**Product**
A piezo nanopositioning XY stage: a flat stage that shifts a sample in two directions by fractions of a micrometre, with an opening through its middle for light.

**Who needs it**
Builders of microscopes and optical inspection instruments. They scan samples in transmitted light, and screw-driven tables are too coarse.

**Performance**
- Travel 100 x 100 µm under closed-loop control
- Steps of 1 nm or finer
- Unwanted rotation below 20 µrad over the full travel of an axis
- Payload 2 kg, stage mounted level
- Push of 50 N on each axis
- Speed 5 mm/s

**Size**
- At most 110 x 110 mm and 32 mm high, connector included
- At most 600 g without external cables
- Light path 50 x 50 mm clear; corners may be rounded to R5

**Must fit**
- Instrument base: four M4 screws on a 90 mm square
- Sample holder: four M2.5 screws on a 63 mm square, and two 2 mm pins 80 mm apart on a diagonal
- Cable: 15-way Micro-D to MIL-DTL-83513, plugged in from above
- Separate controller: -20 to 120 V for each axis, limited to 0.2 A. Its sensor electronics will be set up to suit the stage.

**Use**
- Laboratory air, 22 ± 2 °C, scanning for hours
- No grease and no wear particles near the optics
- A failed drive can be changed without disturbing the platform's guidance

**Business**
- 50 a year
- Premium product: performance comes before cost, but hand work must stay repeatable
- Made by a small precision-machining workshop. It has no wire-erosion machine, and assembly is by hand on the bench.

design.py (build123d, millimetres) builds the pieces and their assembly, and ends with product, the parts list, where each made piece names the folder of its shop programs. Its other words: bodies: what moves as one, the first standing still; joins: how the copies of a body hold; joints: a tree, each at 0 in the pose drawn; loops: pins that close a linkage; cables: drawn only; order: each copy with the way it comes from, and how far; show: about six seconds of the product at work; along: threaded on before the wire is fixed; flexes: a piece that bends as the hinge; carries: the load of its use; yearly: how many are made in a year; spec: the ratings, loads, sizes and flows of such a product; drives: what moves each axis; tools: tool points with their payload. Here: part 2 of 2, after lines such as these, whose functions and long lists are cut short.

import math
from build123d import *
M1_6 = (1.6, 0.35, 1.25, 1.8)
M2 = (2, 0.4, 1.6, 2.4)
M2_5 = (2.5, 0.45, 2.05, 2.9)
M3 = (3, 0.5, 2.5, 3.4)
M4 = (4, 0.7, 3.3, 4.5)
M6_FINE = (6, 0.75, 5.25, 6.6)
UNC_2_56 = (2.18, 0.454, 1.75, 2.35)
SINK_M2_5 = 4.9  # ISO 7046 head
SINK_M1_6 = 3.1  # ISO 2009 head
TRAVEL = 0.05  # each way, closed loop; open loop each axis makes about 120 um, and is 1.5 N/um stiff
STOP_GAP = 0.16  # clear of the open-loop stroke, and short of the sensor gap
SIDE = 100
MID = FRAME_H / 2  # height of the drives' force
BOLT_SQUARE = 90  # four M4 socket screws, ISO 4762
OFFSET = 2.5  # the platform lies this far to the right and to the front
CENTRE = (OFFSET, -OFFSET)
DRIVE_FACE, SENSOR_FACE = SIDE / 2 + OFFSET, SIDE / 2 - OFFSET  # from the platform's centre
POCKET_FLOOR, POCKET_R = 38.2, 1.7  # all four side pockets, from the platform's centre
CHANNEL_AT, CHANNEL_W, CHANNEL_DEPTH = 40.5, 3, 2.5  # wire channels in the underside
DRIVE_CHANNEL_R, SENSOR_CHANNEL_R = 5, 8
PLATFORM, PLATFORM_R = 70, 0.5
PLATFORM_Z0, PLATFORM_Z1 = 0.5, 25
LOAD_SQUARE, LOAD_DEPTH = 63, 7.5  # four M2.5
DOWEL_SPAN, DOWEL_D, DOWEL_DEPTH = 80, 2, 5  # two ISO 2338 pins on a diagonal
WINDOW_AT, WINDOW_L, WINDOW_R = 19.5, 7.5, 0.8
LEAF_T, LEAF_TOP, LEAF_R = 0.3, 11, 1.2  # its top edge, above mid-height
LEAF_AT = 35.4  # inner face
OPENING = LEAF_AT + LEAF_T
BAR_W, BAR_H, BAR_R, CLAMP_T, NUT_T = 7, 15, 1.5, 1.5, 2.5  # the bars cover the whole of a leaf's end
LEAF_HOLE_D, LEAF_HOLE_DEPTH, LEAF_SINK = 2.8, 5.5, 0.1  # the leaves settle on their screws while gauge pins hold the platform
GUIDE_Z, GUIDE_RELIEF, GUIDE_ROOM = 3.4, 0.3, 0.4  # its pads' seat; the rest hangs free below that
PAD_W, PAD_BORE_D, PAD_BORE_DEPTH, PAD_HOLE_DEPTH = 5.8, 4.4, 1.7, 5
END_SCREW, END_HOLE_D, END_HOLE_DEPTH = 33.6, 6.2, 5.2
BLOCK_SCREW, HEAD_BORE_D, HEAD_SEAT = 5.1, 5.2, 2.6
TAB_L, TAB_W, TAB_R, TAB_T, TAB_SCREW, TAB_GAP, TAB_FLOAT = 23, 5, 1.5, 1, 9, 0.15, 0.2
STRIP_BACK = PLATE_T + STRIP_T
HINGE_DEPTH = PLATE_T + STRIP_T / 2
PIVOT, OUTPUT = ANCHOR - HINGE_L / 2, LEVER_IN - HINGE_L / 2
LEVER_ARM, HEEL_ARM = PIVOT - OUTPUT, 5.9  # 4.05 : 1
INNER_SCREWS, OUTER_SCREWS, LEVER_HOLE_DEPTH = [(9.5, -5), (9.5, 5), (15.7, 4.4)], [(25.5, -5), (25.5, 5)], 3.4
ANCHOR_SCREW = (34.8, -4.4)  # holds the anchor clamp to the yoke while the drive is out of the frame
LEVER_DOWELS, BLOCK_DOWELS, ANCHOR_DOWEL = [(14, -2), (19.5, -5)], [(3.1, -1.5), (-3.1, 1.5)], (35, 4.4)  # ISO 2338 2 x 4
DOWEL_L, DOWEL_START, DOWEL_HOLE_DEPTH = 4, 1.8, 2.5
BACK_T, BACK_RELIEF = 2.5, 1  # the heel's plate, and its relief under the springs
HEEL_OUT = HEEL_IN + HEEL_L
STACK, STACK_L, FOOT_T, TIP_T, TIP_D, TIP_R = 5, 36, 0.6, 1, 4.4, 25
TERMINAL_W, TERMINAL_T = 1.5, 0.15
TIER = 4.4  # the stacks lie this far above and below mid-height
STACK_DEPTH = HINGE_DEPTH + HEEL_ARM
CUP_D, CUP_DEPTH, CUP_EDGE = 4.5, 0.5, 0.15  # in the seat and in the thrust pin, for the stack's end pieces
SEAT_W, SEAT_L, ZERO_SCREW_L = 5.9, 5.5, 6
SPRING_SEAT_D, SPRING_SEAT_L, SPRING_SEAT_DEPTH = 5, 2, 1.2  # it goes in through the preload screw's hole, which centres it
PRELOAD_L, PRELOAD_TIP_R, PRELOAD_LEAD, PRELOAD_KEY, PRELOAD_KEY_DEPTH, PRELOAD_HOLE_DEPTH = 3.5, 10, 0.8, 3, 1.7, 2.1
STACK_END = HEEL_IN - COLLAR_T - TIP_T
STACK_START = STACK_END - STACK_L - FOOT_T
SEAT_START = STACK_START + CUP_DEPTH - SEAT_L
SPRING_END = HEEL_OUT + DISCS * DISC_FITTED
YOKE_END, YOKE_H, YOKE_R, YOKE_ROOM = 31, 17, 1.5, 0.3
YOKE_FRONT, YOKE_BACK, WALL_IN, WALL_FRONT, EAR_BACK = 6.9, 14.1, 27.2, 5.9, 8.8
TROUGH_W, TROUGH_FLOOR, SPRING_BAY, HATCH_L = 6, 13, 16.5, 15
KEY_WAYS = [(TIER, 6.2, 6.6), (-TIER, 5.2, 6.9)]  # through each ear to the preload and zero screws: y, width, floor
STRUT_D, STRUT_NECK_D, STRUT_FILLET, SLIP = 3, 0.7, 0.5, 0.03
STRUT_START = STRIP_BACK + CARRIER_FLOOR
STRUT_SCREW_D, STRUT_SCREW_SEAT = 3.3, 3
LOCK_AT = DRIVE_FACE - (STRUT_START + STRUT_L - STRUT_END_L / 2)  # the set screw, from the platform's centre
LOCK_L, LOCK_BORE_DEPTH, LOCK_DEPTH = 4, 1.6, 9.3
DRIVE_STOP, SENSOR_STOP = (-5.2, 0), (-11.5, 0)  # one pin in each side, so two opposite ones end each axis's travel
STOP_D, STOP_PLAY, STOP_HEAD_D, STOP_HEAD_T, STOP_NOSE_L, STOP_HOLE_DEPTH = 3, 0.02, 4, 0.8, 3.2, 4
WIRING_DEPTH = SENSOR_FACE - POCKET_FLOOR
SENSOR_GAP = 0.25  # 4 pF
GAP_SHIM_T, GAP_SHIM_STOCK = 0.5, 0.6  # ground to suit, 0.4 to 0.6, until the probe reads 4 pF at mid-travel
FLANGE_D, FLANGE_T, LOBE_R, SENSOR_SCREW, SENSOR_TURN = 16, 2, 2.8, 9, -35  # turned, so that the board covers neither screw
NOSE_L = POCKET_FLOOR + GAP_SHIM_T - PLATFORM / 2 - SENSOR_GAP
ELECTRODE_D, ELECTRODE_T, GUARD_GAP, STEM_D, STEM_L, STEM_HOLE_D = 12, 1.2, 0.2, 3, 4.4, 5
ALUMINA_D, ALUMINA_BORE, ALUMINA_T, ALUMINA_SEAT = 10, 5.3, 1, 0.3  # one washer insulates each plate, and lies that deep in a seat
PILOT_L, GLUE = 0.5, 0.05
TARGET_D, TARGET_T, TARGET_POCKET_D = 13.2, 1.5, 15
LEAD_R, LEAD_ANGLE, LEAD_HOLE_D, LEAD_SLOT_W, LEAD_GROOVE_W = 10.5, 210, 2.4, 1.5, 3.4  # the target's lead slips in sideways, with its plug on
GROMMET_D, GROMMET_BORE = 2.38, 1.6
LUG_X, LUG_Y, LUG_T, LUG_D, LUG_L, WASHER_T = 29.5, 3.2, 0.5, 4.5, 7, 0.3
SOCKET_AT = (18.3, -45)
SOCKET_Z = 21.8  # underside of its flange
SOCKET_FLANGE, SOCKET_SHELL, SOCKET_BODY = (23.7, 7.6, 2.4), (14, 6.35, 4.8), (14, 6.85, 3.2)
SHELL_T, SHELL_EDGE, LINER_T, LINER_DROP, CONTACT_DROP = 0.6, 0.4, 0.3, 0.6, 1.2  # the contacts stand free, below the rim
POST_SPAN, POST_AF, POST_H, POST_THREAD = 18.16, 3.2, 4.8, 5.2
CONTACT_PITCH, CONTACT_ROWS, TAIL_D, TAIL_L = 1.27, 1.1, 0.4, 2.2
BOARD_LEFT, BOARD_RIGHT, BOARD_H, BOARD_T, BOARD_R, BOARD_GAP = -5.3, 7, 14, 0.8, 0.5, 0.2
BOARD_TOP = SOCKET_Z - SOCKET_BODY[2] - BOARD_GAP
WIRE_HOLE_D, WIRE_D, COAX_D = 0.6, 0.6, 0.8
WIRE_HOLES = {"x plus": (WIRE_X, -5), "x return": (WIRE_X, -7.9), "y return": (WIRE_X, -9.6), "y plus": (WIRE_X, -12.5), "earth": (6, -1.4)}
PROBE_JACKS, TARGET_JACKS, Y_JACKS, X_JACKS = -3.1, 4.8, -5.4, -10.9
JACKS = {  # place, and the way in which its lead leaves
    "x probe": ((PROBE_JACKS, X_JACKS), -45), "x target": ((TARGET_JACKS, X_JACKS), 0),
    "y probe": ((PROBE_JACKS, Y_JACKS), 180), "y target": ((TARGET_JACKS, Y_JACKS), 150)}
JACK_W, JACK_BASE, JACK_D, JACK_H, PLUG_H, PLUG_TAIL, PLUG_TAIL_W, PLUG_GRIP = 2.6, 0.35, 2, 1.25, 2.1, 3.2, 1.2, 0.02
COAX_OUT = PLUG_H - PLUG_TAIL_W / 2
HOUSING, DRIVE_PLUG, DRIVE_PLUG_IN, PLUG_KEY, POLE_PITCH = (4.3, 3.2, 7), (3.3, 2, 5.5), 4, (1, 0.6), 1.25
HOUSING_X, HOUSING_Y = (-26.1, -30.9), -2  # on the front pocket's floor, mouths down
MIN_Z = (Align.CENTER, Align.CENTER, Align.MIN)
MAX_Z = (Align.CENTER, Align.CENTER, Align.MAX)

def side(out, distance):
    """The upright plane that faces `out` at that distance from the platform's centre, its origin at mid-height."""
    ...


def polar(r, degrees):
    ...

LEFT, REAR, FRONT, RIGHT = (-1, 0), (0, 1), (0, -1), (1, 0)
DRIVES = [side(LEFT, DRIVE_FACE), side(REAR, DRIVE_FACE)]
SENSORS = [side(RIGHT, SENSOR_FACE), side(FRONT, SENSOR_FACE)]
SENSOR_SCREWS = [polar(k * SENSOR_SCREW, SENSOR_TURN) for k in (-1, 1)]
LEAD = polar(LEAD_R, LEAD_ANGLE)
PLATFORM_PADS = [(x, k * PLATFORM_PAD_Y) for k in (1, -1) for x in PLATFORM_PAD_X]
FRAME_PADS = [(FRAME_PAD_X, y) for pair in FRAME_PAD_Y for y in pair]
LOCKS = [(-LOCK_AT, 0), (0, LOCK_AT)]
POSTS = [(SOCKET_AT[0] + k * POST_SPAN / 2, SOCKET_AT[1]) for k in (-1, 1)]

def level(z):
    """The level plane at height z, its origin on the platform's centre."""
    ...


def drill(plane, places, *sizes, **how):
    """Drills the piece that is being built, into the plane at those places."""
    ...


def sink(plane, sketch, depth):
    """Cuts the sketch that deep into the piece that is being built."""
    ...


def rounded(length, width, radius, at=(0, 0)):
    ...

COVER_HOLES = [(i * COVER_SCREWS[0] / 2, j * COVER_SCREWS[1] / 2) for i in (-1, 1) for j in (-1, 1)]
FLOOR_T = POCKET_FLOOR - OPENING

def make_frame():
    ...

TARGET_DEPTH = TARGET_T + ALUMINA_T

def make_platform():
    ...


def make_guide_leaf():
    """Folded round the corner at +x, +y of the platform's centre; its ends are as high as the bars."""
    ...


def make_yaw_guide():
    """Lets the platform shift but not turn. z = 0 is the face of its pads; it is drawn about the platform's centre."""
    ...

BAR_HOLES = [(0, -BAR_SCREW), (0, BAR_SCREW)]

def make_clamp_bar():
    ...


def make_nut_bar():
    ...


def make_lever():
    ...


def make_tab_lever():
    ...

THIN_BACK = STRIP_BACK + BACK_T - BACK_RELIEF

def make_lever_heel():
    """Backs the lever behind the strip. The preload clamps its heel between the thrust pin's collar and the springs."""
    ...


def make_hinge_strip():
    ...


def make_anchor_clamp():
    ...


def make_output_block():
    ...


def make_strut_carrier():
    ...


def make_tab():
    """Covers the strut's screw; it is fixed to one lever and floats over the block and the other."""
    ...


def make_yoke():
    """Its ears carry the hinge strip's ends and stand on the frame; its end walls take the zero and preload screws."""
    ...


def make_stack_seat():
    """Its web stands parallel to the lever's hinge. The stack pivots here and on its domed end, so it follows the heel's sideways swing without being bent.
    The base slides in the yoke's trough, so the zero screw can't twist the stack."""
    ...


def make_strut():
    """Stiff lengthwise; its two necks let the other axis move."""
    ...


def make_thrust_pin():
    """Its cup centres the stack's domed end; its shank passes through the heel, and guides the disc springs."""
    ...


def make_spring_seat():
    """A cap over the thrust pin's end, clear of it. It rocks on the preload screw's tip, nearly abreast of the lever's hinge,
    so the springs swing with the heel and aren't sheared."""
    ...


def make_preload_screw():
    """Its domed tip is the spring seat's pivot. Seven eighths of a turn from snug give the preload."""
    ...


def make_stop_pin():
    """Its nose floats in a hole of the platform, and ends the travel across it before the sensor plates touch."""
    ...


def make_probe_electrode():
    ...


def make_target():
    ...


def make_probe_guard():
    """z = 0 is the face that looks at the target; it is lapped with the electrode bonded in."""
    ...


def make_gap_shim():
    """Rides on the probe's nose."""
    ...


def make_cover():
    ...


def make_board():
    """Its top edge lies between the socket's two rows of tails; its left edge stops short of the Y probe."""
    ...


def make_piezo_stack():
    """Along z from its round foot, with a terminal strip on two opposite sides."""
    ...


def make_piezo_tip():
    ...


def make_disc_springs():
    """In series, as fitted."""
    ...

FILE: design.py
def shell_outline(inset):
    """The socket's D, its long side toward the front."""
    length, width = SOCKET_SHELL[0] - 2 * inset, SOCKET_SHELL[1] - 2 * inset
    with BuildSketch() as s:
        Trapezoid(length + 0.6, width, 80)
        fillet(s.vertices(), 1.7 - inset)
    return s.sketch


CONTACTS = [((k - 3.5) * CONTACT_PITCH, -1) for k in range(8)] + [((k - 3) * CONTACT_PITCH, 1) for k in range(7)]


def make_socket_shell():
    with BuildPart() as shell:
        extrude(rounded(*SOCKET_FLANGE[:2], 1), amount=SOCKET_FLANGE[2])
        extrude(shell_outline(0), amount=SOCKET_FLANGE[2] + SOCKET_SHELL[2])
        fillet(shell.faces().filter_by(Plane.XY).sort_by(Axis.Z)[1].inner_wires()[0].edges(), SHELL_EDGE)
        extrude(rounded(*SOCKET_BODY[:2], 1.5), amount=-SOCKET_BODY[2])
        extrude(shell_outline(SHELL_T), amount=SOCKET_SHELL[2] * 2, both=True, mode=Mode.SUBTRACT)
        chamfer(shell.faces().sort_by(Axis.Z)[-1].inner_wires()[0].edges(), SHELL_EDGE)
        with GridLocations(POST_SPAN, 0, 2, 1):
            Hole(UNC_2_56[3] / 2)
    return shell.part


def make_socket_insulator():
    high = SOCKET_FLANGE[2] + SOCKET_SHELL[2] - LINER_DROP
    with BuildPart() as insulator:
        extrude(Plane.XY.offset(-SOCKET_BODY[2]) * shell_outline(SHELL_T), amount=SOCKET_BODY[2] + high)
        sink(Plane.XY.offset(high), shell_outline(SHELL_T + LINER_T), high - SOCKET_FLANGE[2])
        with Locations(*[(x, row * CONTACT_ROWS / 2) for x, row in CONTACTS]):
            Hole(0.4)
    return insulator.part


def make_socket_contact():
    """Its tail stands a little toward +y, to lie on the board's face."""
    high = SOCKET_FLANGE[2] + SOCKET_SHELL[2] - CONTACT_DROP
    with BuildPart() as contact:
        with Locations((0, 0, -SOCKET_BODY[2])):
            Cylinder(0.4, SOCKET_BODY[2] + high, align=MIN_Z)
            with Locations((0, (BOARD_T + TAIL_D - CONTACT_ROWS) / 2)):
                Box(TAIL_D, TAIL_D, TAIL_L, align=MAX_Z)
        drill(Plane.XY.offset(high), [(0, 0)], 0.5, 3, point=False)
    return contact.part


def make_jack_post():
    with BuildPart() as post:
        with BuildSketch():
            RegularPolygon(POST_AF / 2, 6, major_radius=False, rotation=30)
        extrude(amount=POST_H)
        Cylinder(UNC_2_56[0] / 2, POST_THREAD, align=MAX_Z)
        drill(Plane.XY.offset(POST_H), [(0, 0)], UNC_2_56[0], 3.5, 2.6)
    return post.part


def make_coax_jack():
    with BuildPart() as jack:
        Box(JACK_W, JACK_W, JACK_BASE, align=MIN_Z)
        Cylinder(JACK_D / 2, JACK_H, align=MIN_Z)
    return jack.part


def make_coax_plug():
    """As it sits on its jack; the lead is crimped in its barrel, and leaves along x."""
    with BuildPart() as plug:
        with Locations((0, 0, PLUG_H)):
            Cylinder(JACK_W / 2, PLUG_H - JACK_BASE, align=MAX_Z)
            Box(PLUG_TAIL, PLUG_TAIL_W, PLUG_TAIL_W, align=(Align.MIN, Align.CENTER, Align.MAX))
        Cylinder((JACK_D - PLUG_GRIP) / 2, JACK_H, align=MIN_Z, mode=Mode.SUBTRACT)
        drill(Plane.YZ.offset(PLUG_TAIL), [(0, COAX_OUT)], COAX_D, PLUG_TAIL - JACK_W / 2, point=False)
    return plug.part


def plug_outline(less=0):
    """A drive plug's section, with its key."""
    with BuildSketch() as s:
        Rectangle(DRIVE_PLUG[0] - less, DRIVE_PLUG[1] - less)
        with Locations((0, DRIVE_PLUG[1] / 2)):
            Rectangle(*PLUG_KEY)
    return s.sketch


def make_drive_socket():
    """z = 0 is its mouth."""
    with BuildPart() as housing:
        Box(*HOUSING, align=MIN_Z)
        extrude(plug_outline(PLUG_GRIP), amount=DRIVE_PLUG_IN, mode=Mode.SUBTRACT)
    return housing.part


def make_drive_plug():
    with BuildPart() as plug:
        extrude(Plane.XY.offset(DRIVE_PLUG_IN) * plug_outline(), amount=-DRIVE_PLUG[2])
    return plug.part


def make_earth_lug():
    with BuildPart() as lug:
        with BuildSketch():
            Circle(LUG_D / 2)
            Rectangle(LUG_L, 2, align=(Align.MAX, Align.CENTER))
            Circle(1.1, mode=Mode.SUBTRACT)
        extrude(amount=LUG_T)
    return lug.part


def ring(outside, bore, length):
    with BuildPart() as piece:
        Cylinder(outside / 2, length, align=MIN_Z)
        Hole(bore / 2)
    return piece.part


def make_alumina_washer():
    return ring(ALUMINA_D, ALUMINA_BORE, ALUMINA_T)


def make_dowel():
    with BuildPart() as dowel:
        Cylinder(DOWEL_D / 2, DOWEL_L, align=MIN_Z)
        chamfer(dowel.edges().filter_by(GeomType.CIRCLE), 0.2)
    return dowel.part


def make_grommet():
    """Lines the hole for the target's lead, which is bonded at its outer end; it goes on the lead before the plug."""
    return ring(GROMMET_D, GROMMET_BORE, FLOOR_T)


def make_lock_washer():
    """Pressed flat under the earth screw."""
    with BuildPart() as washer:
        with BuildSketch():
            Circle(LUG_D / 2)
            Circle(1.1, mode=Mode.SUBTRACT)
            with PolarLocations(LUG_D / 2, 6):
                Rectangle(1, 0.9, mode=Mode.SUBTRACT)
        extrude(amount=WASHER_T)
    return washer.part


def socket_screw(d, length, head, key):
    """ISO 4762"""
    with BuildPart() as screw:
        Cylinder(head / 2, d, align=MIN_Z)
        chamfer(screw.edges().sort_by(Axis.Z)[-1], 0.08 * d)
        Cylinder(d / 2, length, align=MAX_Z)
        chamfer(screw.edges().sort_by(Axis.Z)[0], 0.12 * d)
        with BuildSketch(Plane.XY.offset(d)):
            RegularPolygon(key / 2, 6, major_radius=False)
        extrude(amount=-0.55 * d, mode=Mode.SUBTRACT)
    return screw.part


def countersunk(d, length, head):
    with BuildPart() as screw:
        with BuildSketch(Plane.XZ):
            Polygon((0, 0), (head / 2, 0), (d / 2, (d - head) / 2), (d / 2, 0.1 * d - length), (0.4 * d, -length), (0, -length), align=None)
        revolve(axis=Axis.Z)
    return screw.part


def flexure_screw(length):
    """ISO 10642"""
    with BuildPart() as screw:
        add(countersunk(M2[0], length, 4.48))
        with BuildSketch():
            RegularPolygon(0.65, 6, major_radius=False)
        extrude(amount=-0.88, mode=Mode.SUBTRACT)
    return screw.part


def make_cover_screw():
    with BuildPart() as screw:
        add(countersunk(M2_5[0], 6, SINK_M2_5))
        for plane in (Plane.XZ, Plane.YZ):
            with BuildSketch(plane):
                Polygon((-1.45, 0), (-0.4, -1.5), (0.4, -1.5), (1.45, 0), align=None)
            extrude(amount=0.3, both=True, mode=Mode.SUBTRACT)
    return screw.part


def make_tab_screw():
    with BuildPart() as screw:
        add(countersunk(M1_6[0], 3, SINK_M1_6))
        Box(0.45, 2 * SINK_M1_6, 0.4, align=MAX_Z, mode=Mode.SUBTRACT)
    return screw.part


def make_guide_screw():
    with BuildPart() as screw:
        Cylinder(2, 1.6, align=MIN_Z)
        fillet(screw.edges().sort_by(Axis.Z)[-1], 0.9)
        Cylinder(M2[0] / 2, 5, align=MAX_Z)
        chamfer(screw.edges().sort_by(Axis.Z)[0], 0.24)
        for plane in (Plane.XZ, Plane.YZ):
            with BuildSketch(plane):
                Polygon((-1.05, 1.6), (-0.3, 0.4), (0.3, 0.4), (1.05, 1.6), align=None)
            extrude(amount=0.25, both=True, mode=Mode.SUBTRACT)
    return screw.part


def grub_screw(d, length):
    """ISO 4026"""
    with BuildPart() as screw:
        Cylinder(d / 2, length, align=MAX_Z)
        chamfer(screw.edges().sort_by(Axis.Z)[0], 0.12 * d)
        with BuildSketch():
            RegularPolygon(d / 4, 6, major_radius=False)
        extrude(amount=-0.39 * length, mode=Mode.SUBTRACT)
    return screw.part


# Where the copies lie. Of each pair, the first serves X and the second Y

INSERTS = [face.location for face in DRIVES]
HALVES = [insert * Rot(0, 0, turn) for insert in INSERTS for turn in (0, 180)]
COVERS = [face.location for face in SENSORS]
PROBES = [side(out, PLATFORM / 2 + SENSOR_GAP).location for out in (RIGHT, FRONT)]
TARGETS = [side(out, PLATFORM / 2).location for out in (RIGHT, FRONT)]
STOPS = [side(out, POCKET_FLOOR + STOP_HEAD_T).location * Pos(*at) for out, at in ((LEFT, DRIVE_STOP), (REAR, DRIVE_STOP), (RIGHT, SENSOR_STOP), (FRONT, SENSOR_STOP))]
CLAMPS = [side(out, OPENING).location * Pos(x, 0) for out in (FRONT, REAR) for x in (-WINDOW_AT, WINDOW_AT)]
NUTS = [side(out, LEAF_AT - NUT_T).location * Pos(x, 0) for out in (LEFT, RIGHT) for x in (-WINDOW_AT, WINDOW_AT)]
SOCKET = Pos(*SOCKET_AT, SOCKET_Z)
BOARD = Plane(origin=(SOCKET_AT[0], SOCKET_AT[1] + BOARD_T / 2, BOARD_TOP), x_dir=(1, 0, 0), z_dir=(0, -1, 0)).location
PLUGS = {name: BOARD * Pos(*at, BOARD_T) * Rot(0, 0, angle) for name, (at, angle) in JACKS.items()}
HOUSINGS = [side(FRONT, POCKET_FLOOR).location * Pos(x, HOUSING_Y, HOUSING[1] / 2) * Rot(-90, 0, turn) for x, turn in zip(HOUSING_X, (0, 180))]
LUG = side(FRONT, POCKET_FLOOR).location * Pos(LUG_X, LUG_Y) * Rot(0, 0, 90)
INWARD = Rot(180, 0, 0)


def in_line(x):
    """On the stack's axis at x, with z pointing toward the heel."""
    return Pos(x, TIER, -STACK_DEPTH) * Rot(0, 90, 0)


if __name__ == "__main__":
    leaf, clamp_bar, nut_bar, strip = make_guide_leaf(), make_clamp_bar(), make_nut_bar(), make_hinge_strip()
    plain_lever, tab_lever, heel, anchor_clamp = make_lever(), make_tab_lever(), make_lever_heel(), make_anchor_clamp()
    block, carrier, strut, tab, stop_pin = make_output_block(), make_strut_carrier(), make_strut(), make_tab(), make_stop_pin()
    yoke, seat, stack, tip, thrust_pin = make_yoke(), make_stack_seat(), make_piezo_stack(), make_piezo_tip(), make_thrust_pin()
    springs, spring_seat, preload_screw, dowel = make_disc_springs(), make_spring_seat(), make_preload_screw(), make_dowel()
    guard, electrode, target, alumina, gap_shim, grommet = make_probe_guard(), make_probe_electrode(), make_target(), make_alumina_washer(), make_gap_shim(), make_grommet()
    cover, contact, post = make_cover(), make_socket_contact(), make_jack_post()
    jack, coax_plug, drive_socket, drive_plug = make_coax_jack(), make_coax_plug(), make_drive_socket(), make_drive_plug()
    screw, short_screw, cover_screw, tab_screw, guide_screw = flexure_screw(5), flexure_screw(4), make_cover_screw(), make_tab_screw(), make_guide_screw()
    set_screw, zero_screw = grub_screw(M3[0], LOCK_L), grub_screw(M4[0], ZERO_SCREW_L)
    end_screw, block_screw, strut_screw = socket_screw(2.5, 10, 4.5, 2), socket_screw(2.5, 4, 4.5, 2), socket_screw(1.6, 4, 3, 1.5)
    assembly = Compound(children=[
        Pos() * make_frame(),  # Frame-1
        Pos() * make_platform(),  # Platform-1
        *[Pos(*CENTRE, MID) * Rot(0, 0, turn) * leaf for turn in (0, 90, 180, 270)],  # Guide leaf
        *[at * clamp_bar for at in CLAMPS],  # Clamp bar
        *[at * nut_bar for at in NUTS],  # Nut bar
        *[at * Pos(x, y, CLAMP_T) * screw for at in CLAMPS for x, y in BAR_HOLES],  # Leaf screw
        *[at * Pos(x, y, NUT_T + LEAF_T + FLOOR_T - LEAF_SINK) * screw for at in NUTS for x, y in BAR_HOLES],  # Leaf screw
        Pos(*CENTRE, GUIDE_Z) * make_yaw_guide(),  # Yaw guide-1
        *[level(PLATFORM_Z0 + PAD_BORE_DEPTH).location * Pos(*at) * INWARD * guide_screw for at in PLATFORM_PADS + FRAME_PADS],  # Guide screw
        *[at * INWARD * stop_pin for at in STOPS],  # Stop pin
        *[at * yoke for at in INSERTS],  # Yoke
        *[at * in_line(SEAT_START - ZERO_SCREW_L) * INWARD * zero_screw for at in HALVES],  # Zero screw
        *[at * in_line(SEAT_START) * seat for at in HALVES],  # Stack seat
        *[at * in_line(STACK_START) * stack for at in HALVES],  # Piezo stack
        *[at * in_line(STACK_END) * tip for at in HALVES],  # Piezo tip
        *[at * in_line(STACK_END + TIP_T - CUP_DEPTH) * thrust_pin for at in HALVES],  # Thrust pin
        *[at * in_line(HEEL_OUT) * springs for at in HALVES],  # Disc springs
        *[at * in_line(SPRING_END) * spring_seat for at in HALVES],  # Spring seat
        *[at * in_line(SPRING_END + SPRING_SEAT_L) * INWARD * preload_screw for at in HALVES],  # Preload screw
        *[at * strip for at in INSERTS],  # Hinge strip
        *[at * plain_lever for at in HALVES[::2]],  # Lever
        *[at * tab_lever for at in HALVES[1::2]],  # Tab lever
        *[at * heel for at in HALVES],  # Lever heel
        *[at * Pos(*hole, -DOWEL_START) * INWARD * dowel for at in HALVES for hole in LEVER_DOWELS],  # Lever dowel
        *[at * Pos(*hole, -STRIP_BACK - BACK_T) * INWARD * screw for at in HALVES for hole in INNER_SCREWS],  # Lever screw
        *[at * Pos(*hole, -THIN_BACK) * INWARD * short_screw for at in HALVES for hole in OUTER_SCREWS],  # Hinge screw
        *[at * anchor_clamp for at in HALVES],  # Anchor clamp
        *[at * Pos(*ANCHOR_DOWEL, -DOWEL_START) * INWARD * dowel for at in HALVES],  # Anchor dowel
        *[at * Pos(*ANCHOR_SCREW, -KEY_WAYS[1][2]) * INWARD * screw for at in HALVES],  # Yoke screw
        *[at * Pos(END_SCREW, 0, -HEAD_SEAT) * end_screw for at in HALVES],  # Anchor screw
        *[at * block for at in INSERTS],  # Output block
        *[at * carrier for at in INSERTS],  # Strut carrier
        *[at * Pos(*hole, -DOWEL_START) * INWARD * dowel for at in INSERTS for hole in BLOCK_DOWELS],  # Block dowel
        *[at * Pos(0, BLOCK_SCREW, -HEAD_SEAT) * block_screw for at in HALVES],  # Block screw
        *[at * Pos(0, 0, -STRUT_START) * INWARD * strut for at in INSERTS],  # Strut
        *[at * Pos(0, 0, -STRUT_SCREW_SEAT) * strut_screw for at in INSERTS],  # Strut screw
        *[level(MID - (STRUT_D - SLIP) / 2 - LOCK_L).location * Pos(*at) * INWARD * set_screw for at in LOCKS],  # Set screw
        *[at * tab for at in HALVES[1::2]],  # Tab
        *[at * Pos(TAB_SCREW, 0) * Rot(0, 0, -20) * tab_screw for at in HALVES[1::2]],  # Tab screw
        *[at * Pos(0, 0, -TARGET_DEPTH) * alumina for at in TARGETS],  # Alumina washer
        *[at * INWARD * target for at in TARGETS],  # Target
        *[at * Pos(0, 0, NOSE_L - GAP_SHIM_T) * gap_shim for at in PROBES],  # Gap shim
        *[at * guard for at in PROBES],  # Probe guard
        *[at * Pos(0, 0, ELECTRODE_T) * alumina for at in PROBES],  # Alumina washer
        *[at * electrode for at in PROBES],  # Probe electrode
        *[at * Pos(*hole, NOSE_L + FLANGE_T) * screw for at in PROBES for hole in SENSOR_SCREWS],  # Sensor screw

        *[at * Pos(*LEAD, -WIRING_DEPTH - FLOOR_T) * grommet for at in COVERS],  # Grommet
        SOCKET * make_socket_shell(),  # Socket shell-1
        SOCKET * make_socket_insulator(),  # Socket insulator-1
        *[SOCKET * Pos(x, row * CONTACT_ROWS / 2) * Rot(0, 0, 90 - 90 * row) * contact for x, row in CONTACTS],  # Socket contact
        *[Pos(*at, SOCKET_Z + SOCKET_FLANGE[2]) * post for at in POSTS],  # Jack post
        BOARD * make_board(),  # Board-1
        *[BOARD * Pos(*at, BOARD_T) * jack for at, _ in JACKS.values()],  # Coax jack
        *[at * coax_plug for at in PLUGS.values()],  # Coax plug
        *[at * drive_socket for at in HOUSINGS],  # Drive socket
        *[at * drive_plug for at in HOUSINGS],  # Drive plug
        LUG * make_earth_lug(),  # Earth lug-1
        LUG * Pos(0, 0, LUG_T) * make_lock_washer(),  # Lock washer-1
        LUG * Pos(0, 0, LUG_T + WASHER_T) * socket_screw(2, 3, 3.8, 1.5),  # Earth screw-1
        *[at * cover for at in COVERS],  # Cover
        *[at * Pos(*hole) * Rot(0, 0, 30) * cover_screw for at in COVERS for hole in COVER_HOLES],  # Cover screw
    ])


def copies(name, *numbers):
    return [f"{name}-{n}" for n in numbers]


def span(name, first, last):
    return copies(name, *range(first, last + 1))


def point(place, *xyz):
    return [round(v, 3) for v in (place * Pos(*xyz)).position]


def way(out, sign=1):
    return [sign * out[0], sign * out[1], 0]


def made(folder, material, finish, **more):
    return {"folder": folder, "material": material, "finish": finish, **more}


def male(thread, start, end):
    return {"male": True, "d": thread[0], "pitch": thread[1], "from": [0, 0, start], "to": [0, 0, end]}


def female(thread, start, end):
    return {"male": False, "d": thread[0], "pitch": thread[1], "from": start, "to": end}


AL, SHEET, STEEL, PLATE = "aluminium 7075-T6", "aluminium 5052-H32", "stainless steel 303", "stainless steel 304"
STRIP, HARD = "stainless spring steel 301", "stainless steel 420"
FERRITIC = "stainless steel 430"  # for the drives: it grows less than half as much with heat as the frame does
STACK_NAME = "multilayer piezo stack actuator 5 x 5 x 36, -20 to 120 V, 38 um, 3.1 uF, with round foot and domed end piece"
SOCKET_NAME = "Micro-D socket connector, 15 ways, MIL-DTL-83513, solder tails"
LEVERS = ["Lever-1", "Tab lever-1", "Lever-2", "Tab lever-2"]
LEVER_NAMES = ["x lever a", "x lever b", "y lever a", "y lever b"]
LEVER_SWING = round(math.degrees(STOP_GAP / LEVER_ARM), 2)


def share(name, each, *numbers):
    """The copies of a piece that belong to those levers or axes, which have that many each."""
    return [copy for n in numbers for copy in span(name, each * (n - 1) + 1, each * n)]


def lever_body(n):
    tab = copies("Tab", n // 2) + copies("Tab screw", n // 2) if n % 2 == 0 else []
    return [LEVERS[n - 1], f"Lever heel-{n}", f"Thrust pin-{n}", f"Piezo tip-{n}", *share("Lever dowel", 2, n), *share("Lever screw", 3, n), *share("Hinge screw", 2, n), *tab]


def block_body(n):
    return [f"Output block-{n}", f"Strut carrier-{n}", f"Strut-{n}", f"Strut screw-{n}", *share("Block dowel", 2, n), *share("Block screw", 2, n)]


def drive_steps(n, out):
    """Drive n is built and wired on the bench. At 50 V the zero screws set its levers straight, and the preload screws the springs' height.
    In the frame its strut centres it, and the set screw is tightened at 50 V. That screw, the two anchor screws and its plug free it again."""
    outside, inside, pair = way(out), way(out, -1), (2 * n - 1, 2 * n)
    along = {k: HALVES[k - 1].x_axis.direction for k in pair}
    slid_back = {f"{name}-{k}": list(along[k] * -(CUP_DEPTH + 0.2)) for k in pair for name in ("Stack seat", "Piezo stack", "Piezo tip")}
    return [
        {"group": f"levers {n}", "steps": [
            {"put": [f"Hinge strip-{n}"]},
            {"put": copies("Anchor clamp", *pair), "from": outside, "travel": 10},
            {"put": LEVERS[2 * n - 2:2 * n], "from": outside, "travel": 10},
            {"put": [f"Output block-{n}"], "from": outside, "travel": 10},
            {"put": share("Lever dowel", 2, *pair) + copies("Anchor dowel", *pair) + share("Block dowel", 2, n), "from": inside, "travel": 10},
            {"put": copies("Lever heel", *pair), "from": inside, "travel": 15},
            {"put": share("Lever screw", 3, *pair) + share("Hinge screw", 2, *pair), "from": inside, "travel": 15},
            {"put": [f"Strut carrier-{n}"], "from": inside, "travel": 15},
            {"put": copies("Block screw", *pair), "from": outside, "travel": 10},
            {"put": [f"Strut-{n}"], "from": inside, "travel": 15},
            {"put": [f"Strut screw-{n}"], "from": outside, "travel": 10},
            *[{"put": [f"{name}-{k}"], "from": list(along[k] * sign), "travel": 12} for k in pair for name, sign in (("Thrust pin", -1), ("Disc springs", 1))]]},
        *[{"group": f"stack {k}", "steps": [
            {"put": [f"Stack seat-{k}"]},
            {"put": [f"Piezo stack-{k}", f"Piezo tip-{k}"], "from": list(along[k]), "travel": 10}]} for k in pair],
        {"group": f"drive {n}", "steps": [
            {"put": [f"Yoke-{n}"]},
            *[{"put": [f"@stack {k}"], "from": outside, "travel": 15} for k in pair],
            {"put": [f"@levers {n}"], "from": outside, "travel": 25, "aside": slid_back},
            {"put": copies("Yoke screw", *pair), "from": inside, "travel": 15},
            *[{"put": [f"{name}-{k}"], "from": list(along[k] * sign), "travel": 15} for k in pair for name, sign in (("Zero screw", -1), ("Spring seat", 1), ("Preload screw", 1))]]},
        {"put": [f"@drive {n}"], "from": outside, "travel": 30},
        {"put": copies("Anchor screw", *pair), "from": outside, "travel": 15},
        {"put": [f"Set screw-{n}"], "from": [0, 0, -1], "travel": 15},
        {"put": [f"Tab-{n}"], "from": outside, "travel": 10},
        {"put": [f"Tab screw-{n}"], "from": outside, "travel": 10}]


def sensor_steps(n, out):
    """The target goes in through the probe's bore."""
    return [
        *[{"put": [f"{name}-{n}"], "from": way(out), "travel": 20} for name in ("Alumina washer", "Target", "Grommet")],
        {"group": f"probe {n}", "steps": [
            {"put": [f"Probe guard-{n}"]},
            *[{"put": [copy], "from": way(out, -1), "travel": 10} for copy in (f"Alumina washer-{n + 2}", f"Probe electrode-{n}", f"Gap shim-{n}")]]},
        {"put": [f"@probe {n}"], "from": way(out), "travel": 20},
        {"put": share("Sensor screw", 2, n), "from": way(out), "travel": 20}]


def cable(d, finish, corners, moving=0):
    """A lead along straight runs, bent at each corner to 3.2 diameters or the corner's own radius; its first `moving` points ride on the platform."""
    spots = [Vector(*corner[:3]) for corner in corners]
    runs = [(b - a).normalized() for a, b in zip(spots, spots[1:])]
    through = [(spots[0], runs[0])]
    for corner, spot, before, after in zip(corners[1:], spots[1:], runs, runs[1:]):
        radius, half = corner[3] if len(corner) > 3 else 3.2 * d, math.radians(before.get_angle(after)) / 2
        reach, bulge = radius * math.tan(half), radius * (1 / math.cos(half) - 1)
        through += [(spot - before * reach, before), (spot + (after - before).normalized() * bulge, (before + after).normalized()), (spot + after * reach, after)]
    through += [(spots[-1], runs[-1])] * ((spots[-1] - through[-1][0]).length > 0.2)
    return {"d": d, "finish": finish, "through": [["platform" if k < moving else "frame", [round(v, 3) for v in at], [round(v, 3) for v in heading]] for k, (at, heading) in enumerate(through)]}


def on_board(x, y, out):
    """The point that far in front of the board; behind it if negative."""
    return point(BOARD, x, y, out + BOARD_T * (out >= 0))


LANE_Z, LANE_PITCH, WIRE_BEND = 1.4, 0.7, 2
TERMINAL_FRONT, TERMINAL_BACK = (STACK_DEPTH + k * (STACK / 2 + TERMINAL_T + WIRE_D / 2) for k in (-1, 1))
PLUS_X, RETURN_DEPTH = 3.2, 13.4  # where the wires rise behind the stacks
DRIVE_WIRES = [("x", "plus", -0.5), ("x", "return", -1.5), ("y", "return", 0.5), ("y", "plus", 1.5)]  # with the lane in the channel
WIRE_FINISH = {"plus": "red plastic", "return": "black plastic"}


def at_pole(axis, pole, z):
    return point(HOUSINGS["xy".index(axis)], POLE_PITCH / 2 * (1 if pole == "plus" else -1), 0, z)


def pigtail(row, axis, pole):
    """From the board, between the coaxial plugs and past the Y probe, to the top of a drive socket."""
    hole, y = WIRE_HOLES[f"{axis} {pole}"], (Y_JACKS + X_JACKS) / 2 + (1.5 - row) * LANE_PITCH
    top = at_pole(axis, pole, HOUSING[2] + WIRE_BEND)
    _, front, z = on_board(0, y, WIRE_BEND)
    return cable(WIRE_D, WIRE_FINISH[pole], [
        on_board(*hole, 0), on_board(*hole, WIRE_BEND), on_board(-2, y, WIRE_BEND), (top[0] + 12, front, z), (top[0], front, top[2]), top, at_pole(axis, pole, HOUSING[2])])


def drive_wire(axis, pole, lane):
    """From a drive plug down into the channel, and up through the yoke's notch; the return passes between the stacks to their front."""
    insert, at, start = INSERTS["xy".index(axis)], CHANNEL_AT + lane * LANE_PITCH, at_pole(axis, pole, DRIVE_PLUG_IN - DRIVE_PLUG[2])
    x, y, low = OFFSET - at, -OFFSET - at, LANE_Z - MID
    depth = DRIVE_FACE - CHANNEL_AT + (0.5 if pole == "plus" else 1.5) * LANE_PITCH
    corners = [start, (start[0], y, LANE_Z), (x, y, LANE_Z, DRIVE_CHANNEL_R + lane * LANE_PITCH)]
    if axis == "y":
        corners.append((x, SIDE / 2 - depth, LANE_Z, DRIVE_CHANNEL_R))
    if pole == "plus":
        rise = [(PLUS_X, low, depth), (PLUS_X, -TROUGH_W - 2, TERMINAL_BACK + 0.1), (PLUS_X, -TIER, TERMINAL_BACK)]
    else:
        rise = [(OUTPUT, low, depth), (OUTPUT, 0, RETURN_DEPTH), (OUTPUT, 0, TERMINAL_FRONT), (OUTPUT, TIER, TERMINAL_FRONT)]
    return cable(WIRE_D, WIRE_FINISH[pole], corners + [point(insert, a, b, -c) for a, b, c in rise])


def stack_links(insert):
    """The two wires that put a drive's stacks in parallel."""
    return [cable(WIRE_D, WIRE_FINISH[pole], [point(insert, x, y, -depth) for y in (-TIER, TIER)]) for pole, x, depth in (("plus", PLUS_X - 1, TERMINAL_BACK), ("return", -OUTPUT, TERMINAL_FRONT))]


def target_lead(target):
    """From the target's rim, in a free bend across the slit."""
    return [point(target, *polar(r, LEAD_ANGLE), -TARGET_T / 2) for r in (TARGET_D / 2, LEAD_R)]


def round_the_corner(lane, y):
    """Over the right pocket's boss, down at y into the sensor channel, and on to the front riser."""
    x = OFFSET + CHANNEL_AT + lane
    return [(x, y, MID), (x, y, LANE_Z), (x, -x, LANE_Z, SENSOR_CHANNEL_R + lane - 0.2)]


def plug_in(name, straight):
    """A sensor lead's last straight run, through its plug's barrel."""
    return [point(PLUGS[name], x, 0, COAX_OUT) for x in (PLUG_TAIL + straight, JACK_W / 2)]


STEM_END = ELECTRODE_T + PILOT_L + STEM_L
COAX_Y = on_board(0, 0, COAX_OUT)[1]

product = {
    "name": "Piezo nanopositioning XY stage",
    "yearly": 50,
    "pieces": {
        "Frame": made("frame", AL, "aluminium"),
        "Platform": made("platform", AL, "aluminium"),
        "Guide leaf": made("guide_leaf", STRIP, "stainless steel", flexible=True),
        "Clamp bar": made("clamp_bar", PLATE, "stainless steel"),
        "Nut bar": made("nut_bar", PLATE, "stainless steel"),
        "Yaw guide": made("yaw_guide", AL, "aluminium"),
        "Hinge strip": made("hinge_strip", STRIP, "stainless steel", flexible=True),
        "Lever": made("lever", FERRITIC, "stainless steel"),
        "Tab lever": made("tab_lever", FERRITIC, "stainless steel"),
        "Lever heel": made("lever_heel", FERRITIC, "stainless steel"),
        "Anchor clamp": made("anchor_clamp", FERRITIC, "stainless steel"),
        "Output block": made("output_block", FERRITIC, "stainless steel"),
        "Strut carrier": made("strut_carrier", FERRITIC, "stainless steel"),
        "Yoke": made("yoke", FERRITIC, "stainless steel", threads=[female(M6_FINE, *[[k * x, k * TIER, -STACK_DEPTH] for x in (YOKE_END, WALL_IN)]) for k in (1, -1)]),
        "Stack seat": made("stack_seat", HARD, "stainless steel"),
        "Spring seat": made("spring_seat", HARD, "stainless steel"),
        "Preload screw": made("preload_screw", HARD, "stainless steel", threads=[male(M6_FINE, 0, -PRELOAD_L)]),
        "Strut": made("strut", HARD, "stainless steel"),
        "Tab": made("tab", SHEET, "aluminium"),
        "Thrust pin": made("thrust_pin", HARD, "stainless steel"),
        "Stop pin": made("stop_pin", STEEL, "stainless steel"),
        "Gap shim": made("gap_shim", STRIP, "stainless steel"),
        "Probe guard": made("probe_guard", AL, "aluminium"),
        "Probe electrode": made("probe_electrode", AL, "aluminium"),
        "Target": made("target", AL, "aluminium"),
        "Cover": made("cover", SHEET, "aluminium"),
        "Board": made("board", "FR4", "green plastic"),
        "Piezo stack": {"bought": STACK_NAME, "material": "ceramic", "finish": "#c9b77a plastic", "grams": 7.2},
        "Piezo tip": {"bought": STACK_NAME, "material": "stainless steel", "finish": "stainless steel", "grams": 0.1},
        "Disc springs": {"bought": "disc spring column, 6 x DIN 2093 8 x 3.2 x 0.5, free length 4.2, 260 N at 3.54", "material": "stainless steel", "finish": "stainless steel", "grams": 1},
        "Alumina washer": {"bought": "alumina washer M5, 10 x 5.3 x 1, faces ground", "material": "ceramic", "finish": "white plastic", "grams": 0.22},
        "Socket shell": {"bought": SOCKET_NAME, "material": "aluminium", "finish": "nickel", "grams": 1.5},
        "Socket insulator": {"bought": SOCKET_NAME, "material": "PPS", "finish": "black plastic", "grams": 0.9},
        "Socket contact": {"bought": SOCKET_NAME, "material": "copper", "finish": "gold", "grams": 0.04},
        "Jack post": {"bought": "Micro-D jack post 2-56 UNC", "material": "stainless steel", "finish": "stainless steel", "grams": 0.4, "threads": [male(UNC_2_56, 0, -POST_THREAD)]},
        "Coax jack": {"bought": "U.FL coaxial connector, surface-mount jack", "material": "copper", "finish": "gold", "grams": 0.02},
        "Coax plug": {"bought": "U.FL coaxial connector, right-angle plug for 0.81 cable", "material": "copper", "finish": "gold", "grams": 0.04},
        "Drive socket": {"bought": "wire-to-wire connector, keyed socket, 2 ways, 1.25 pitch, 125 V 1 A", "material": "PA6", "finish": "white plastic", "grams": 0.1},
        "Drive plug": {"bought": "wire-to-wire connector, keyed plug, 2 ways, 1.25 pitch, 125 V 1 A", "material": "PA6", "finish": "white plastic", "grams": 0.05},
        "Earth lug": {"bought": "solder lug M2, tinned copper", "material": "copper", "finish": "tin", "grams": 0.1},
        "Grommet": {"bought": "FKM tube 1/16 x 3/32 inch, cut to length", "material": "rubber FKM", "finish": "black rubber", "grams": 0.01},
        "Lock washer": {"bought": "toothed lock washer DIN 6797 A 2.2", "material": "stainless steel", "finish": "stainless steel", "grams": 0.03},
        "Leaf screw": {"bought": "ISO10642 M2x5", "finish": "stainless steel"},
        "Lever screw": {"bought": "ISO10642 M2x5", "finish": "stainless steel"},
        "Sensor screw": {"bought": "ISO10642 M2x5", "finish": "stainless steel"},
        "Yoke screw": {"bought": "ISO10642 M2x5", "finish": "stainless steel"},
        "Hinge screw": {"bought": "ISO10642 M2x4", "finish": "stainless steel"},
        "Guide screw": {"bought": "ISO7045 M2x5", "finish": "stainless steel"},
        "Zero screw": {"bought": "ISO4026 M4x6", "finish": "stainless steel"},
        **{name: {"bought": "ISO2338 2x4", "finish": "stainless steel"} for name in ("Lever dowel", "Anchor dowel", "Block dowel")},
        "Anchor screw": {"bought": "ISO4762 M2.5x10", "finish": "stainless steel"},
        "Block screw": {"bought": "ISO4762 M2.5x4", "finish": "stainless steel"},
        "Strut screw": {"bought": "ISO4762 M1.6x4", "finish": "stainless steel"},
        "Earth screw": {"bought": "ISO4762 M2x3", "finish": "stainless steel"},
        "Set screw": {"bought": "ISO4026 M3x4", "finish": "stainless steel"},
        "Cover screw": {"bought": "cross-recessed countersunk screw ISO 7046 M2.5x6", "material": "stainless steel", "finish": "stainless steel", "grams": 0.27, "threads": [male(M2_5, -1.2, -6)]},
        "Tab screw": {"bought": "slotted countersunk screw ISO 2009 M1.6x3", "material": "stainless steel", "finish": "stainless steel", "grams": 0.06, "threads": [male(M1_6, -0.75, -3)]},
    },
    "bodies": {
        "frame": ["Frame-1"],
        "x block": block_body(1),
        "y block": block_body(2),
        "platform": ["Platform-1", *span("Clamp bar", 1, 4), *span("Leaf screw", 1, 8), *span("Guide screw", 1, 4), *span("Set screw", 1, 2), *span("Alumina washer", 1, 2), *span("Target", 1, 2)],
        **{name: lever_body(n) for n, name in enumerate(LEVER_NAMES, 1)},
    },
    # Glue is vacuum epoxy; a drop of it also locks each screw that carries a flexure or a sensor, or sets a stack.
    "joins": [
        *[[pin, "Frame-1", "glue"] for pin in span("Stop pin", 1, 4)],
        *[[f"Piezo stack-{n}", f"Stack seat-{n}", "glue"] for n in range(1, 5)],
        *[[dowel, LEVERS[n - 1], "press"] for n in range(1, 5) for dowel in share("Lever dowel", 2, n)],
        *[[f"Anchor dowel-{n}", f"Anchor clamp-{n}", "press"] for n in range(1, 5)],
        *[[dowel, f"Output block-{n}", "press"] for n in (1, 2) for dowel in share("Block dowel", 2, n)],
        *[[f"Alumina washer-{n}", other, "glue"] for n in (1, 2) for other in ("Platform-1", f"Target-{n}")],
        *[[f"Alumina washer-{n + 2}", f"{other}-{n}", "glue"] for n in (1, 2) for other in ("Probe guard", "Probe electrode")],
        *[[f"{name}-{n}", "Frame-1", "glue"] for n in (1, 2) for name in ("Grommet", "Drive socket")],
        *[[part, "Board-1", "solder"] for part in span("Socket contact", 1, 15) + span("Coax jack", 1, 4)],
        *[[f"Coax plug-{n}", f"Coax jack-{n}", "press"] for n in range(1, 5)],
        *[[f"Drive plug-{n}", f"Drive socket-{n}", "press"] for n in (1, 2)],
    ],
    # x and y have the closed-loop range; the block and levers that follow them have that of the stop pins
    "joints": [
        {"name": "x", "type": "slide", "on": "frame", "moves": "x block", "at": [*CENTRE, MID], "axis": [1, 0, 0], "range": [-TRAVEL, TRAVEL]},
        {"name": "y", "type": "slide", "on": "x block", "moves": "platform", "at": [*CENTRE, MID], "axis": [0, 1, 0], "range": [-TRAVEL, TRAVEL]},
        {"name": "y block", "type": "slide", "on": "frame", "moves": "y block", "at": [*CENTRE, MID], "axis": [0, 1, 0], "range": [-STOP_GAP, STOP_GAP]},
        *[{"name": name, "type": "hinge", "on": f"{name[0]} block", "moves": name, "at": point(HALVES[n], OUTPUT, 0, -HINGE_DEPTH), "axis": [0, 0, 1], "range": [-LEVER_SWING, LEVER_SWING], "flexes": f"Hinge strip-{n // 2 + 1}"} for n, name in enumerate(LEVER_NAMES)],
    ],
    "loops": [
        *[{"between": [name, "frame"], "at": point(HALVES[n], PIVOT, 0, -HINGE_DEPTH), "axis": [0, 0, 1]} for n, name in enumerate(LEVER_NAMES)],
        {"between": ["y block", "platform"], "type": "slot", "at": [OFFSET, LOCK_AT - OFFSET, MID], "axis": [0, 1, 0], "along": [1, 0, 0]},
    ],
    "drives": [{"joint": joint, "by": [f"Piezo stack-{n}", f"Piezo tip-{n}"], "rated": 50, "peak": 180, "speed": 5, "brake": False} for joint, n in (("x", 1), ("y", 3))],
    "tools": [{"on": "Platform-1", "at": [*CENTRE, PLATFORM_Z1], "payload_kg": 2}],
    # The controller is a unit of its own; it limits the voltage, and the stage has no stop circuit or brake.
    # X rail: controller, -20 to 120 V DC, isolated and limited to 0.2 A, contacts 5 and 7, board, drive socket and plug 1, stacks 1 and 2 in parallel (6.2 uF).
    # Y rail: the same by contacts 13 and 7, drive socket and plug 2, stacks 3 and 4. A 1 M resistor on the board bleeds each rail to 24 V in 10 s.
    # X sensor: target driven with 5 V at 100 kHz from contact 15, probe read at contact 10; one coaxial lead and plug each.
    # Y sensor: target from contact 8, probe to contact 1. Probes and targets lie at opposite ends of the socket, with earths round the probes.
    # Screens, guard rings, body and the board's two inner planes: contacts 2, 3, 9 and 11, and the earth wire.
    # The harness is bonded into its channels with spots of epoxy; these are not drawn
    "cables": [
        *[pigtail(row, *wire[:2]) for row, wire in enumerate(DRIVE_WIRES)],
        *[drive_wire(*wire) for wire in DRIVE_WIRES],
        *stack_links(INSERTS[0]), *stack_links(INSERTS[1]),
        cable(COAX_D, "white plastic", [point(PROBES[1], 0, 0, STEM_END), (OFFSET, COAX_Y, MID), *plug_in("y probe", 2)]),
        cable(COAX_D, "white plastic", [*target_lead(TARGETS[1]), point(TARGETS[1], *LEAD, 8.8), (-4, -46.3, 16), (10, COAX_Y, 16), *plug_in("y target", 2.8)], moving=2),
        cable(COAX_D, "white plastic", [point(PROBES[0], 0, 0, STEM_END), (47, -OFFSET, MID), (47, -14, MID), *round_the_corner(0.6, -32.5), (31.5, -43.6, LANE_Z), (28.5, -43.6, 5.2), (26.5, COAX_Y, 4.8), *plug_in("x probe", 1.1)]),
        cable(COAX_D, "white plastic", [*target_lead(TARGETS[0]), point(TARGETS[0], *LEAD, 6.5), point(TARGETS[0], LEAD[0], 0, 6.5), *round_the_corner(-0.6, -32.5), (32.5, -42.4, LANE_Z), (31.5, -42.4, 6), *plug_in("x target", 3.2)], moving=2),
        cable(WIRE_D, "green plastic", [point(LUG, 1.5 - LUG_L, 0, LUG_T + WIRE_D / 2), (28, -42, 10), on_board(*WIRE_HOLES["earth"], -WIRE_BEND), on_board(*WIRE_HOLES["earth"], -0.01)]),
    ],
    "order": [
        # The leaves are hung loosely in the empty frame, and give way as the platform comes down between them
        {"put": ["Frame-1"]},
        {"put": span("Guide leaf", 1, 4), "from": [0, 0, 1], "travel": 30},
        {"put": span("Nut bar", 1, 2), "from": way(RIGHT), "travel": 10},
        {"put": span("Leaf screw", 9, 12), "from": way(LEFT), "travel": 25},
        {"put": span("Nut bar", 3, 4), "from": way(LEFT), "travel": 10},
        {"put": span("Leaf screw", 13, 16), "from": way(RIGHT), "travel": 20},
        {"put": ["Platform-1"], "from": [0, 0, 1], "travel": 30},
        # Gauge pins in all four stop holes fix the platform in x, y, z and turn, until all sixteen leaf screws and the yaw guide are tight
        {"put": span("Clamp bar", 1, 2), "from": way(FRONT), "travel": 20},
        {"put": span("Leaf screw", 1, 4), "from": way(FRONT), "travel": 20},
        {"put": span("Clamp bar", 3, 4), "from": way(REAR), "travel": 25},
        {"put": span("Leaf screw", 5, 8), "from": way(REAR), "travel": 25},
        {"put": ["Yaw guide-1"], "from": [0, 0, -1], "travel": 10},
        {"put": span("Guide screw", 1, 8), "from": [0, 0, -1], "travel": 10},
        *[{"put": [f"Stop pin-{n}"], "from": way(out), "travel": 25} for n, out in enumerate((LEFT, REAR, RIGHT, FRONT), 1)],
        *drive_steps(1, LEFT), *drive_steps(2, REAR),
        *sensor_steps(1, RIGHT), *sensor_steps(2, FRONT),
        {"group": "socket", "steps": [
            {"put": ["Socket shell-1", "Socket insulator-1", *span("Socket contact", 1, 15)]},
            {"put": ["Board-1"], "from": [0, 0, -1], "travel": 10},
            {"put": span("Coax jack", 1, 4), "from": way(FRONT), "travel": 5}]},
        {"put": ["@socket"], "from": [0, 0, 1], "travel": 25},
        {"put": span("Jack post", 1, 2), "from": [0, 0, 1], "travel": 15},
        *[{"put": [f"{name}-1"], "from": way(FRONT), "travel": 15} for name in ("Earth lug", "Lock washer", "Earth screw")],
        {"put": span("Coax plug", 1, 4), "from": way(FRONT), "travel": 10},
        {"put": span("Drive socket", 1, 2), "from": way(FRONT), "travel": 15},
        {"put": span("Drive plug", 1, 2), "path": [[0, 0, -DRIVE_PLUG_IN - 0.1], [0, -15, 0]]},
        {"put": ["Cover-1"], "from": way(RIGHT), "travel": 10},
        {"put": span("Cover screw", 1, 4), "from": way(RIGHT), "travel": 10},
        {"put": ["Cover-2"], "from": way(FRONT), "travel": 10},
        {"put": span("Cover screw", 5, 8), "from": way(FRONT), "travel": 10},
    ],
    "show": [
        {"move": {"x": -TRAVEL, "y": -TRAVEL}, "seconds": 0.8},
        {"move": {"x": TRAVEL}, "seconds": 1.1, "steady": True}, {"move": {"y": 0}, "seconds": 0.5},
        {"move": {"x": -TRAVEL}, "seconds": 1.1, "steady": True}, {"move": {"y": TRAVEL}, "seconds": 0.5},
        {"move": {"x": TRAVEL}, "seconds": 1.1, "steady": True},
        {"move": {"x": 0, "y": 0}, "seconds": 0.9}],
    "carries": [{"on": ["Platform-1"], "newtons": 20}],
    "spec": {"size": [SIDE, SIDE, 29], "grams": 520, "volts": 120, "mates": [["Frame-1", f"holes {BOLT_SQUARE}"], ["Platform-1", f"holes {LOAD_SQUARE}"]]},
}
